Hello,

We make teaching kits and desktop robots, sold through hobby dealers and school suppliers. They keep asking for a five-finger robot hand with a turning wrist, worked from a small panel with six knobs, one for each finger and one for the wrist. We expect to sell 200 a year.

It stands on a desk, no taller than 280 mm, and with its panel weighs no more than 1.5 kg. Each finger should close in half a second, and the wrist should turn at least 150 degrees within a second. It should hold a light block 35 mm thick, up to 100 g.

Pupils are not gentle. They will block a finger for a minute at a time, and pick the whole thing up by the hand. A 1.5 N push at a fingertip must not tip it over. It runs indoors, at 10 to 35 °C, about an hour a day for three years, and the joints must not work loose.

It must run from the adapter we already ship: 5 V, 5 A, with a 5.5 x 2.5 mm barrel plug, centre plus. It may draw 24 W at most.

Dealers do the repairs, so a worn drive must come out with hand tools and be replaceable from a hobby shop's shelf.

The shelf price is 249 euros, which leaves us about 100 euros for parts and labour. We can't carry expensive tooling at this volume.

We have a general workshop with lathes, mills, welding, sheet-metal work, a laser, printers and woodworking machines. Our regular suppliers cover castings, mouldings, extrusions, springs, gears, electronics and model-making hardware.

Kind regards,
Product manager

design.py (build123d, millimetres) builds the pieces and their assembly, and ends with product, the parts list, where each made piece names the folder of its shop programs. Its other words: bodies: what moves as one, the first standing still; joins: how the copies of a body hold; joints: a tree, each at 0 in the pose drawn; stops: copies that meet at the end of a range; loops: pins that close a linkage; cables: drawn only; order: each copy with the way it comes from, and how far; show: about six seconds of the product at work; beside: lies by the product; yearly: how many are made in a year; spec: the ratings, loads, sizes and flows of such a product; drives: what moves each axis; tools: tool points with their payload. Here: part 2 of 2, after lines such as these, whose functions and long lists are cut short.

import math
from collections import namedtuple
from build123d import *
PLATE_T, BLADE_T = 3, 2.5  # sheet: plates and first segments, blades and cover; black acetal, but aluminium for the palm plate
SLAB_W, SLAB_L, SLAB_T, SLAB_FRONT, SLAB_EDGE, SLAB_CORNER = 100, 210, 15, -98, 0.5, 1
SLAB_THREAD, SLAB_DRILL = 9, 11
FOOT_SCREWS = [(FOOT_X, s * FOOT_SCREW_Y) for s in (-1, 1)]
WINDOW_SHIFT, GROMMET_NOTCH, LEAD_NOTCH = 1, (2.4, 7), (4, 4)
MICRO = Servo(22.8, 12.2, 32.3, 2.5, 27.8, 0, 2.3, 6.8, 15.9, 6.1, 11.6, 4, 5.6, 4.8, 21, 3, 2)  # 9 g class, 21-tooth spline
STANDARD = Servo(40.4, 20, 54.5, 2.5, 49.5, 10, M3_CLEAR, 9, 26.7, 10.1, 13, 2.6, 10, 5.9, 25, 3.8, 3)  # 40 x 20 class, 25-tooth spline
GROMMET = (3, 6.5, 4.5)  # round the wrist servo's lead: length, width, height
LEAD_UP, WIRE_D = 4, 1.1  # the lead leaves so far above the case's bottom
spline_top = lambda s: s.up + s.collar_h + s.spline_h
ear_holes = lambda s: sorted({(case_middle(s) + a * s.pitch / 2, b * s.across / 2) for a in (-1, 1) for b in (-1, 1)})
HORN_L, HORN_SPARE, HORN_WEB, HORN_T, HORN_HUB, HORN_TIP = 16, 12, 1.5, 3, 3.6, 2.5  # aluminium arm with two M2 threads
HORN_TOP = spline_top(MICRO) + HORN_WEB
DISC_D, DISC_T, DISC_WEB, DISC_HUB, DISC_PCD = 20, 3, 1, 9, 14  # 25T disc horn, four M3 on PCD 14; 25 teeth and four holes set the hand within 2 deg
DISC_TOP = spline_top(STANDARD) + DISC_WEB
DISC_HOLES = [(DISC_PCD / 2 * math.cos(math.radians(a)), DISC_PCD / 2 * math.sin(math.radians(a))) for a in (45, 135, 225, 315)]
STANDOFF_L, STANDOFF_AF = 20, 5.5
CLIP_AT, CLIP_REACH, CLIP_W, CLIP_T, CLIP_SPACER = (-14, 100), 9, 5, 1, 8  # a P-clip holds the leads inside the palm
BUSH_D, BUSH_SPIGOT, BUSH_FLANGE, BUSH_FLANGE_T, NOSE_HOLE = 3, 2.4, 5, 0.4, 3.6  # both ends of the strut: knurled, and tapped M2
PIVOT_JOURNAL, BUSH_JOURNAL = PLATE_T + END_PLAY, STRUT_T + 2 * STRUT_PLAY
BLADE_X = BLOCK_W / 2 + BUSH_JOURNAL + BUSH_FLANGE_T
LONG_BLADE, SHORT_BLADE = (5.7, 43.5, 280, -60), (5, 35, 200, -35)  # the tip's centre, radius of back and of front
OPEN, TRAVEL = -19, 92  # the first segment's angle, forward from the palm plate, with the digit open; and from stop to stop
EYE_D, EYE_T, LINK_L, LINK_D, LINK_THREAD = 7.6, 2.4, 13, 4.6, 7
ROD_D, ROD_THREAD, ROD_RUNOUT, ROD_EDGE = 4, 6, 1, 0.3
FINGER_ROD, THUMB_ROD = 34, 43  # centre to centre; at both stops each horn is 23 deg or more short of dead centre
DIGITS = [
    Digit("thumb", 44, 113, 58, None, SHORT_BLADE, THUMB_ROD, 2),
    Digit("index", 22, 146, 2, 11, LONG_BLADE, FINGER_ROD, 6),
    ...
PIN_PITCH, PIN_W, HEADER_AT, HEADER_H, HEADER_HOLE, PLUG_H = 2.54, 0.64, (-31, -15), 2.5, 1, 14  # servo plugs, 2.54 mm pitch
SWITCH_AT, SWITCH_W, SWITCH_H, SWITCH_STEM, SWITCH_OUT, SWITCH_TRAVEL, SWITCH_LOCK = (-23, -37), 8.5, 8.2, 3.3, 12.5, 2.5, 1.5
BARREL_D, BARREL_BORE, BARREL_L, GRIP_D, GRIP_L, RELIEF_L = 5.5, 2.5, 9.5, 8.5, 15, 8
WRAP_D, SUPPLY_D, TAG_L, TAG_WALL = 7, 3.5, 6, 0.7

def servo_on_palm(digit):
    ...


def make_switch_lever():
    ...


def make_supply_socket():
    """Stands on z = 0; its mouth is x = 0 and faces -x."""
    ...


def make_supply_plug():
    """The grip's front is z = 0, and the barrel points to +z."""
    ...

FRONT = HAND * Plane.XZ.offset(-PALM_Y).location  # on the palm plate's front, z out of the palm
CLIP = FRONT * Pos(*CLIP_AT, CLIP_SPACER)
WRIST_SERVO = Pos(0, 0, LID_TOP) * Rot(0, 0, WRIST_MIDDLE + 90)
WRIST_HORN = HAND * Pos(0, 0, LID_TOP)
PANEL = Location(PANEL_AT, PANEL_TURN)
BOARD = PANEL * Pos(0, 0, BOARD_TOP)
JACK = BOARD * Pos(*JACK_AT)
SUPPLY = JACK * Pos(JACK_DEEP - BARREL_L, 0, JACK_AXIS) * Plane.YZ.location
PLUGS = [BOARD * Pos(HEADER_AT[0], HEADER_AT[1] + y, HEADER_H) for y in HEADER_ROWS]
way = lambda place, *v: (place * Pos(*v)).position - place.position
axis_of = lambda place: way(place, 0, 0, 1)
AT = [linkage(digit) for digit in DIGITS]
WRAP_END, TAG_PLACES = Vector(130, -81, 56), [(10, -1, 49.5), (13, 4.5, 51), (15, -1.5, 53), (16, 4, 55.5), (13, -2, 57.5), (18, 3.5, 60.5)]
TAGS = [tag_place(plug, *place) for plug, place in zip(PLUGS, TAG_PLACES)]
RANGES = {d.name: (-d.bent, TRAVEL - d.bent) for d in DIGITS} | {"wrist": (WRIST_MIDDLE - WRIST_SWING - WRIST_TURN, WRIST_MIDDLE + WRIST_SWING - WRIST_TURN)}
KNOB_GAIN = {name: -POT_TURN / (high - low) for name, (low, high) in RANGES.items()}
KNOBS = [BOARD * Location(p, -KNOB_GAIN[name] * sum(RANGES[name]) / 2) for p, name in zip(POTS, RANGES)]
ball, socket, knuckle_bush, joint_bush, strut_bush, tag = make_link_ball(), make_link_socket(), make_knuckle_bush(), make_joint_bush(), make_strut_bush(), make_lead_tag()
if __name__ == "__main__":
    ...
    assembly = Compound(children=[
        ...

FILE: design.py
        BOARD * Pos(*SWITCH_AT, -SWITCH_LOCK) * make_switch_lever(),  # Power switch lever-1
        JACK * make_supply_socket(),  # Supply socket-1
        SUPPLY * make_supply_plug(),  # Supply plug-1
        *[p * tag for p in TAGS],  # Lead tag
    ])


# The product

def copies(name, count, first=1):
    return [f"{name}-{k}" for k in range(first, first + count)]


def thread(d, start, end, male=False):
    return {"male": male, "d": d, "pitch": {2: 0.4, 3: 0.5}[d], "from": list(start), "to": list(end)}


def made(folder, material, finish, **more):
    return {"folder": folder, "material": material, "finish": finish, **more}


def bought(name, material, finish, grams, *threads):
    return {"bought": name, "material": material, "finish": finish, "grams": grams, **({"threads": list(threads)} if threads else {})}


def hinge(name, on, moves, place, **more):
    return {"name": name, "type": "hinge", "on": on, "moves": moves, "at": place.position, "axis": axis_of(place), **more}


def put(names, toward=(0, 0, 1), travel=20):
    return {"put": [names] if isinstance(names, str) else names, "from": toward, "travel": travel}


BLACK, ACETAL = "#17171a plastic", "acetal (POM)"
black = lambda standard: {"bought": standard, "finish": "blackened steel"}
bright = lambda standard: {"bought": standard, "finish": "zinc steel"}
spline_thread = lambda s: thread(s.screw, (0, 0, spline_top(s)), (0, 0, spline_top(s) - s.spline_h - 2))
rod_threads = lambda centres: [thread(2, (0, 0, z + s * ROD_RUNOUT), (0, 0, z + s * ROD_THREAD), True) for z, s in ((0, -1), (centres - 2 * LINK_L, 1))]
ear_threads = [thread(2, (q.X, q.Y, PLATE_T), (q.X, q.Y, 0)) for q in [(servo_on_palm(d) * Pos(*hole)).position for d in DIGITS for hole in ear_holes(MICRO)]]
MICRO_NAME = "hobby servo micro 9 g, 180 deg, 0.18 N m, 5 V 0.65 A, 18.4 from ear top to bottom"
STANDARD_NAME = "hobby servo standard 55 g, metal gears, ball bearing, 180 deg, 0.9 N m, 5 V 1.5 A"
LINK_NAME, POT_NAME = "ball link M2 with 5.5 mm ball", "PCB potentiometer 9 mm, 10k linear, D shaft 12"
KNOB_NAME, SWITCH_NAME = "control knob for shaft 6 mm D, 13 x 16, with press-in cap", "PCB latching push switch 8.5 x 8.5, self-locking"
PIVOT_NUT = bought("flanged nylon-insert nut M3, smooth flange 7.5", "steel", "blackened steel", 0.6, thread(3, (0, 0, 0), (0, 0, 3)))

pieces = {
    "Slab": made("slab", "aluminium 6061-T6", "aluminium", threads=[thread(3, (*p, SLAB_T), (*p, SLAB_T - SLAB_THREAD)) for p in FOOT_SCREWS]),
    "Drum": made("drum", "PLA", BLACK),
    "Drum lid": made("drum_lid", ACETAL, BLACK),
    "Wrist bracket": made("wrist_bracket", "aluminium 5052-H32", "aluminium"),
    "Palm plate": made("palm_plate", "aluminium 5052-H32", "aluminium", threads=ear_threads),
    "Palm cover": made("palm_cover", ACETAL, BLACK),
    "Knuckle block": made("knuckle_block", "PLA", BLACK),
    "First segment": made("first_segment", ACETAL, BLACK),
    "Long blade": made("long_blade", ACETAL, BLACK),
    "Short blade": made("short_blade", ACETAL, BLACK),
    "Strut": made("strut", "stainless steel 304", "stainless steel"),
    "Knuckle bush": made("knuckle_bush", "brass C360", "brass"),
    "Joint bush": made("joint_bush", "brass C360", "brass"),
    "Strut bush": made("strut_bush", "brass C360", "brass", threads=[thread(2, (0, 0, -BUSH_SPIGOT), (0, 0, BUSH_FLANGE_T + BUSH_JOURNAL))]),
    "Finger rod": made("finger_rod", "brass C360", "brass", threads=rod_threads(FINGER_ROD)),
    "Thumb rod": made("thumb_rod", "brass C360", "brass", threads=rod_threads(THUMB_ROD)),
    "Control tray": made("control_tray", "PLA", BLACK),
    "Control board": made("control_board", "FR4", BLACK),
    "Wrist servo": bought(STANDARD_NAME, "PA6-GF30", BLACK, 53.8),
    "Wrist servo output": bought(STANDARD_NAME, "brass", "brass", 1.2, spline_thread(STANDARD)),
    "Wrist horn": bought("disc horn 25T, 20 mm, aluminium, black anodised", "aluminium", "black paint", 2, *[thread(3, (*p, DISC_TOP), (*p, DISC_TOP - DISC_T)) for p in DISC_HOLES]),
    "Digit servo": bought(MICRO_NAME, "PC", "#11143c plastic", 8.7),
    "Digit servo output": bought(MICRO_NAME, "POM", "white plastic", 0.3, spline_thread(MICRO)),
    "Finger horn": bought(f"servo arm 21T, aluminium, black anodised, M2 threads at {HORN_SPARE} and {HORN_L} mm", "aluminium", "black paint", 0.9, *[thread(2, (x, 0, HORN_TOP), (x, 0, HORN_TOP - HORN_T)) for x in (HORN_SPARE, HORN_L)]),
    "Ball link": bought(LINK_NAME, "PA6", BLACK, 0.2, thread(2, (LINK_L - ROD_RUNOUT, 0, 0), (LINK_L - LINK_THREAD, 0, 0))),
    "Link ball": bought(LINK_NAME, "brass", "nickel", 0.6),
    "Standoff": bought(f"hexagon standoff M3 x {STANDOFF_L}, female-female, 5.5 across flats, brass", "brass", "brass", 3.5, *[thread(3, (0, 0, z), (0, 0, STANDOFF_L / 2)) for z in (0, STANDOFF_L)]),
    "Cable clip": bought("cable clamp, P-clip 7 mm for M3, nylon", "PA6", BLACK, 0.3),
    "Clip spacer": bought("spacer sleeve 6 x 3.2 x 8, nylon", "PA6", BLACK, 0.2),
    "Potentiometer": bought(POT_NAME, "zinc steel", "zinc steel", 3),
    "Potentiometer shaft": bought(POT_NAME, "aluminium", "aluminium", 1.1),
    "Knob": bought(KNOB_NAME, "ABS", BLACK, 1.3),
    "Knob cap": bought(KNOB_NAME, "ABS", "#1f4fb4 plastic", 0.2),
    "Servo header": bought("pin header 3x6, 2.54 mm pitch, straight, 3 A a pin", "PBT", "black plastic", 1.1),
    "Servo plug": bought("servo plug JR, 3 poles, 3 A", "PA6", BLACK, 0.4),
    "Lead tag": bought("cable marker sleeve for flat servo lead, 6 long", "PVC", "white plastic", 0.05),
    "Power switch": bought(SWITCH_NAME, "PA6", BLACK, 1),
    "Power switch lever": bought(SWITCH_NAME, "POM", BLACK, 0.1),
    "Supply socket": bought("DC barrel socket 5.5 x 2.5, for boards, low profile, 24 V 5 A", "PBT", BLACK, 1.6),
    "Supply plug": bought("DC barrel plug 5.5 x 2.5, centre plus, moulded on a 3.5 mm cable, 5 V 5 A", "PVC", BLACK, 3),
    "Knuckle nut": PIVOT_NUT, "Joint nut": PIVOT_NUT,
    "Drum insert": {"bought": "INSERT M3x4"}, "Tail insert": {"bought": "INSERT M2x3"},
    "Foot screw": black("ISO10642 M3x10"), "Lid screw": black("ISO7045 M3x8"), "Board screw": bright("TAPPING 2.9x9.5"),
    "Wrist servo screw": black("ISO7045 M3x10"), "Wrist servo nut": black("ISO10511 M3"), "Wrist horn screw": black("ISO7045 M3x6"),
    "Bracket screw": bright("ISO7045 M3x5"), "Palm screw": black("ISO7045 M3x10"), "Palm nut": black("ISO10511 M3"),
    "Standoff screw": bright("ISO7045 M3x8"), "Cover screw": black("ISO10642 M3x10"), "Clip screw": black("ISO7045 M3x16"), "Clip nut": black("ISO4032 M3"),
    "Ear screw": black("ISO7045 M2x6"), "Horn screw": bright("ISO7045 M2x5"),
    "Block screw": black("ISO7045 M3x16"), "Block nut": black("ISO10511 M3"),
    "Knuckle screw": black("ISO7380 M3x20"), "Joint screw": black("ISO4762 M3x12"),
    "Nose screw": bright("ISO7045 M2x4"), "Heel screw": bright("ISO7045 M2x4"),
    "Horn ball screw": black("ISO7045 M2x10"), "Tail ball screw": black("ISO7045 M2x10"),
}

OUT, INTO = axis_of(FRONT), -axis_of(FRONT)  # out of the palm, and out of the back of the hand
bodies = {
    "base": ["Slab-1"],
    "palm": ["Wrist servo output-1", "Wrist horn-1", "Wrist horn screw-1", "Wrist bracket-1", "Palm plate-1", "Palm cover-1", "Cable clip-1", "Clip spacer-1", "Clip screw-1", "Clip nut-1"] + [c for name, count in (
        ("Bracket screw", 4), ("Palm screw", 2), ("Palm nut", 2), ("Standoff", 3), ("Standoff screw", 3), ("Cover screw", 3), ("Digit servo", 5), ("Ear screw", 10),
        ("Knuckle block", 5), ("Block screw", 10), ("Block nut", 10), ("Knuckle screw", 5), ("Knuckle bush", 5), ("Knuckle nut", 5), ("Nose screw", 5)) for c in copies(name, count)],
    "switch lever": ["Power switch lever-1"],
}
joints = [hinge("wrist", "base", "palm", WRIST_HORN, range=RANGES["wrist"])]
drives = [{"joint": "wrist", "by": ["Wrist servo-1", "Wrist servo output-1"], "rated": 0.3, "peak": 0.9, "speed": 300}]
loops, stops, tools, pressed, servo_steps, digit_steps = [], [], [], [], [], []

for k, (digit, p) in enumerate(zip(DIGITS, AT), 1):
    name, its = digit.name, lambda *names: [f"{n}-{k}" for n in names]
    tip = f"{'Long' if digit.blade == LONG_BLADE else 'Short'} blade-{sum(d.blade == digit.blade for d in DIGITS[:k])}"
    horn, middle = f"Finger horn-{k}", f"Finger rod-{k - 1}" if digit.servo_x else "Thumb rod-1"
    pair = lambda piece: copies(piece, 2, 2 * k - 1)
    links, balls, bushes, right, along = pair("Ball link"), pair("Link ball"), pair("Strut bush"), axis_of(p.side), axis_of(p.rod)
    bodies["palm"] += bushes[:1]
    bodies |= {
        f"{name} segment": its("First segment", "Tail insert", "Tail ball screw") + balls[1:],
        f"{name} blade": [tip] + its("Joint bush", "Joint screw", "Joint nut", "Heel screw") + bushes[1:],
        f"{name} strut": its("Strut"),
        f"{name} horn": [horn] + its("Digit servo output", "Horn screw", "Horn ball screw") + balls[:1],
        f"{name} rod": [middle] + links,
    }
    joints += [
        hinge(name, "palm", f"{name} segment", p.segment, range=RANGES[name]),
        hinge(f"{name} tip", f"{name} segment", f"{name} blade", p.blade),
        hinge(f"{name} strut", "palm", f"{name} strut", p.strut),
        hinge(f"{name} horn", "palm", f"{name} horn", p.horn),
        {"name": f"{name} rod", "type": "ball", "on": f"{name} horn", "moves": f"{name} rod", "at": p.horn_ball.position, "axis": axis_of(p.horn)},
    ]
    loops += [
        {"between": [f"{name} strut", f"{name} blade"], "at": (p.heel * Pos(0, 0, BLADE_X)).position, "axis": right},
        {"between": [f"{name} rod", f"{name} segment"], "type": "ball", "at": p.tail_ball.position, "axis": right},
    ]
    stops += [{"joint": name, "at": end, "between": its("First segment") + ["Palm plate-1"]} for end in RANGES[name]]
    pressed += [its("Knuckle bush", "Knuckle block"), its("Joint bush") + [tip], bushes[:1] + its("Knuckle block"), [bushes[1], tip], its("Tail insert", "First segment")]
    # 0.18 N m and 600 deg/s at the servo. Its horn turns as far as the knuckle in mid-stroke, and 1.4 times as far over the whole stroke.
    # The servo turns the horn, and the rod the knuckle; the drive is stated at the knuckle, with its least torque and its mean speed
    drives.append({"joint": name, "by": its("Digit servo", "Digit servo output"), "rated": 0.06, "peak": 0.18, "speed": 430})
    tools.append({"on": tip, "at": (p.blade * Pos(*digit.blade[:2], BLADE_T / 2)).position, "payload_kg": 0.02})  # 100 g in five digits
    servo_steps += [put(its("Digit servo", "Digit servo output"), OUT, 25), put(pair("Ear screw"), OUT, 25)]
    digit_steps += [  # from the thumb to the little finger, which leaves each tail screw a free way in
        {"group": f"{name} blade", "steps": [{"put": [tip]}, put(its("Joint bush"), right, 10), put(bushes[1], -right, 10)]},
        {"group": f"{name} segment", "steps": [{"put": its("First segment")}, put(its("Tail insert"), -right, 10)]},
        {"group": name, "steps": [
            {"put": its("Knuckle block")}, put(its("Knuckle bush"), right, 15), put(bushes[0], right, 10), put(its("Strut"), right, 10), put(its("Nose screw"), right, 10),
            put(f"@{name} blade", right, 10), put(its("Heel screw"), -right, 10),
            put(f"@{name} segment", right, 12), put(its("Knuckle screw", "Joint screw"), -right, 22), put(its("Knuckle nut", "Joint nut"), right, 10)]},
        {"put": [f"@{name}"], "path": [way(p.base, 0, 2, 4), way(p.base, 0, 50, 0)]}, put(pair("Block nut"), OUT, 15), put(pair("Block screw"), INTO, 20),
        {"group": f"{name} rod", "steps": [
            {"put": [middle]}, put([links[0], balls[0]], -along, 10), put([links[1], balls[1]], along, 10), put(horn, OUT, 10), put(its("Horn ball screw"), INTO, 15)]},
        put(f"@{name} rod", INTO, 25), put(its("Horn screw"), INTO, 15), put(its("Tail ball screw"), -right, 12),
    ]

for k, (axis, p) in enumerate(zip(RANGES, KNOBS), 1):
    bodies[f"knob {k}"] = [f"{name}-{k}" for name in ("Potentiometer shaft", "Knob", "Knob cap")]
    joints.append(hinge(f"knob {k}", "base", f"knob {k}", p, range=sorted(KNOB_GAIN[axis] * end for end in RANGES[axis]), holds_by=[f"Potentiometer-{k}", f"Potentiometer shaft-{k}"]))
joints.append({"name": "power", "type": "slide", "on": "base", "moves": "switch lever", "at": (BOARD * Pos(*SWITCH_AT)).position, "axis": way(BOARD, 0, 0, -1),
               "range": [-SWITCH_LOCK, SWITCH_TRAVEL - SWITCH_LOCK], "holds_by": ["Power switch-1", "Power switch lever-1"]})

DOWNWARD = (0, 0, -1)
# The wrist lead goes out through the drum's window before the lid is shut, and the digit leads into the clip before its screw.
# Each horn goes on with its servo held at 1.5 ms and its digit curled 38 deg. The spline sets it within 9 deg, which leaves 17 deg of the servo's travel beyond either stop.
# The pivot nuts are tightened to 0.3 N m and the strut screws to 0.1 N m.
order = [
    {"put": ["Slab-1"]},
    {"group": "drum", "steps": [{"put": ["Drum-1"]}, put(copies("Drum insert", 4))]},
    put("@drum"), put(copies("Foot screw", 2)),
    {"group": "wrist servo", "steps": [
        {"put": ["Drum lid-1"]}, {"put": ["Wrist servo-1", "Wrist servo output-1"], "path": [way(WRIST_SERVO, -WINDOW_SHIFT, 0, 0), [0, 0, 35]]},
        put(copies("Wrist servo screw", 4)), put(copies("Wrist servo nut", 4), DOWNWARD, 8)]},
    put("@wrist servo", travel=35), put(copies("Lid screw", 4)),
    put("Wrist horn-1"), put("Wrist horn screw-1"), put("Wrist bracket-1"), put(copies("Bracket screw", 4)),
    {"group": "hand", "steps": [{"put": ["Palm plate-1"]}, *servo_steps, put(copies("Standoff", 3), OUT), put(copies("Standoff screw", 3), INTO),
                                *[put(c, OUT, 25) for c in ("Clip spacer-1", "Cable clip-1", "Clip screw-1")], put("Clip nut-1", INTO, 10), *digit_steps]},
    put("@hand", travel=30), put(copies("Palm screw", 2), OUT), put(copies("Palm nut", 2), INTO, 10),
    {"put": ["Palm cover-1"], "path": [OUT * 2, way(FRONT, 100, 0, 0)]}, put(copies("Cover screw", 3), OUT, 12),
    {"group": "board", "steps": [
        {"put": ["Control board-1"]}, put("Supply socket-1"), put("Servo header-1"), put(["Power switch-1", "Power switch lever-1"]),
        *[put([f"Potentiometer-{k}", f"Potentiometer shaft-{k}"]) for k in range(1, 7)]]},
    {"group": "panel", "steps": [{"put": ["Control tray-1"]}, put("@board"), put(copies("Board screw", 4)), *[put([f"Knob-{k}", f"Knob cap-{k}"]) for k in range(1, 7)]]},
    put("@panel", travel=30), {"put": copies("Lead tag", 6), "in_place": "threaded"}, *[put(c, travel=10) for c in copies("Servo plug", 6)], put("Supply plug-1", -axis_of(SUPPLY)),
]

joins = [[c, "Drum-1", "press"] for c in copies("Drum insert", 4)] + [[*pair, "press"] for pair in pressed]
joins += [[c, "Control board-1", "solder"] for c in copies("Potentiometer", 6) + ["Servo header-1", "Power switch-1", "Supply socket-1"]]
joins += [[f"Knob-{k}", f"Potentiometer shaft-{k}", "press"] for k in range(1, 7)]
joins += [[c, "Servo header-1", "press"] for c in copies("Servo plug", 6)] + [["Supply plug-1", "Supply socket-1", "press"]]

# Supply: one rail of 5 V, 5 A from a mains adapter, through the barrel plug and a transistor that the power switch works. That switch is the stop: it cuts every drive.
# Drives: each servo holds its own bridge and potentiometer, and has neither brake nor further sensor. Stalled, a digit servo draws 0.65 A and the wrist servo 1.5 A, 4.75 A in all.
# Channels 1 to 6 (thumb, index, middle, ring, little, wrist): the knob's 10k potentiometer feeds an analogue input of the board's controller, whose 50 Hz pulse
# goes by the header and that servo's three-wire lead: brown ground, red 5 V, orange signal, 3 A a plug. The leads are cut to length and crimped; those of the digits share the black wrap.
# Each channel has a resettable fuse of its own, which trips at 1.5 A (wrist 2.8 A), and a shunt in its ground wire, on which the controller reads the servo's current.
# When a servo is blocked the controller backs its pulse off: after half a second to two thirds of the stall current, after 30 s to one third, the rated torque.
# At its first start it finds each digit's two stops by the same reading, and keeps the end points just inside them.
# The controller gets its program through its ICSP pads. The program and the mains adapter are left out
WIRE_COLOURS = ("#5a2d1c plastic", "#c0281e plastic", "#ee7a1e plastic")
in_palm = lambda x, z, out=MICRO.ear_t + MICRO.down - LEAD_UP: (FRONT * Pos(x, z, out)).position
in_clip = lambda z: (CLIP * Pos(CLIP_REACH, z, WRAP_D / 2 + CLIP_T)).position
# The wrap hangs in a loop toward the operator, which gives the wrist its slack to both ends of its range
WRAP = [("palm", in_clip(3)), ("palm", in_clip(-3)), ("palm", in_palm(-5.5, 88, 16)), ("palm", in_palm(-5.5, 75, 24)),
        *[("base", Vector(q)) for q in ((43, -45, 57), (61, -77, 54), (79, -107, 54), (92, -119, 55), (108, -121, 56), (122, -113, 57), (129, -99, 57), WRAP_END)]]
# From each servo: the side on which its lead turns back, then its way through the palm to the wrap
LEAD_WAYS = [(1, [(22, 103), (10, 106), (2, 110), (-3, 108)]), (-1, [(39.2, 111), (37.5, 106.5), (30, 105.5), (12, 108), (0, 112), (-4, 108)]), (1, [(0.5, 120), (-3, 112)]),
             (-1, [(-1.5, 117), (-4.5, 110)]), (-1, [(-22, 123), (-18.5, 120), (-17.7, 111), (-15, 107.5), (-7, 107.5)])]
WRIST_WAY = [(-20, 0, 23), (-30, 0, 22.5), (-35, -7, 20.5), (-29, -21, 22), (-11, -32, 36), (13, -47, 46.5), (48, -86, 52), (76, -113, 54), (91, -122, 54.5), (108, -122.5, 55.5), (123, -114, 56), (130.5, -99, 56), (131, -81.5, 54.5)]


def into_plug(k):
    """A lead's last points: through its tag, over the header and down into its plug."""
    top, across = (PLUGS[k] * Pos(0, 0, PLUG_H - 1)).position, way(PANEL, 1, 0, 0)
    tagged = [("base", (TAGS[k] * Pos(0, 0, s * TAG_L / 2)).position, way(TAGS[k], 1, 0, 0)) for s in (-1, 1)]
    return tagged + [("base", top + Vector(-1, -1, 8 + k), across * 1.3), ("base", top, across * (PIN_PITCH / WIRE_D))]


def lead(points):
    """Three wires side by side along points (body, place, the way across them)."""
    return [{"d": WIRE_D, "finish": colour, "through": [[body, at + across * (side * WIRE_D)] for body, at, across in points]} for side, colour in zip((-1, 0, 1), WIRE_COLOURS)]


cables = [{"d": WRAP_D, "finish": "black plastic", "through": [list(point) for point in WRAP]}]
for k, (p, (side, route)) in enumerate(zip(AT, LEAD_WAYS)):
    turn = [(MICRO.axis - 1, 0), (MICRO.axis + 2, 0), (MICRO.axis + 5.2, -3.7 * side), (MICRO.axis + 1, -7.4 * side)]
    points = [("palm", (p.servo * Pos(x, y, LEAD_UP - MICRO.down)).position, OUT) for x, y in turn] + [("palm", in_palm(*q), OUT) for q in route]
    for (_, before), (body, at), (_, after) in zip(WRAP[:1] + WRAP, WRAP, WRAP[1:] + WRAP[-1:]):
        beside = way(FRONT, 1, 0, 0).cross(after - before).normalized() if body == "palm" else Vector(DOWNWARD)
        points.append((body, at + (after - before).normalized().cross(beside) * (0.8 * (2 - k)), beside))
    cables += lead(points + into_plug(k))
outlet = (WRIST_SERVO * Pos(STANDARD.axis + GROMMET[0] - 1, 0, LEAD_UP - STANDARD.down)).position
cables += lead([("base", outlet, Vector(0, -1, 0))] + [("base", Vector(q), Vector(0, 0, -1)) for q in WRIST_WAY] + into_plug(5))
supply_end = (SUPPLY * Pos(0, 0, -GRIP_L - RELIEF_L)).position
cables.append({"d": SUPPLY_D, "finish": "black rubber", "through": [["base", supply_end, -axis_of(SUPPLY)], *[["base", q] for q in ((88, -38, 18), (71, 5, 15), (75, 45, 13), (94, 80, 11), (102, 150, 4), (125, 205, SUPPLY_D / 2))]]})

KNOB_OF = {axis: f"knob {k}" for k, axis in enumerate(RANGES, 1)}
pose = lambda seconds, **angles: {"move": angles | {KNOB_OF[name]: KNOB_GAIN[name] * angle for name, angle in angles.items()}, "seconds": seconds}
curled = lambda share, *names: {d.name: share * TRAVEL - d.bent for d in DIGITS if d.name in names}
EVERY = [d.name for d in DIGITS]

product = {
    "name": "Five-finger servo hand with knob panel",
    "yearly": 200,
    "pieces": pieces,
    "bodies": bodies,
    "joins": joins,
    "joints": joints,
    "stops": stops,
    "loops": loops,
    "drives": drives,
    "tools": tools,
    "cables": cables,
    "order": order,
    "beside": ["Control tray-1"],  # the panel stands free on the desk, tied to the hand by its leads only
    "show": [
        pose(0.8, **curled(0.03, *EVERY)),
        pose(1.0, wrist=-55, **curled(0.9, *EVERY)),
        pose(0.9, **curled(0.03, "index", "middle")),
        pose(1.3, wrist=75, **curled(0.03, *EVERY)),
        pose(1.0, wrist=10, **curled(0.6, *EVERY)),
        pose(1.0, wrist=0, **{name: 0 for name in EVERY}),
    ],
    "spec": {
        "grams": 1310,
        "size": [None, None, SLAB_T + 235],
        "volts": 5, "watts": 24,
    },
}
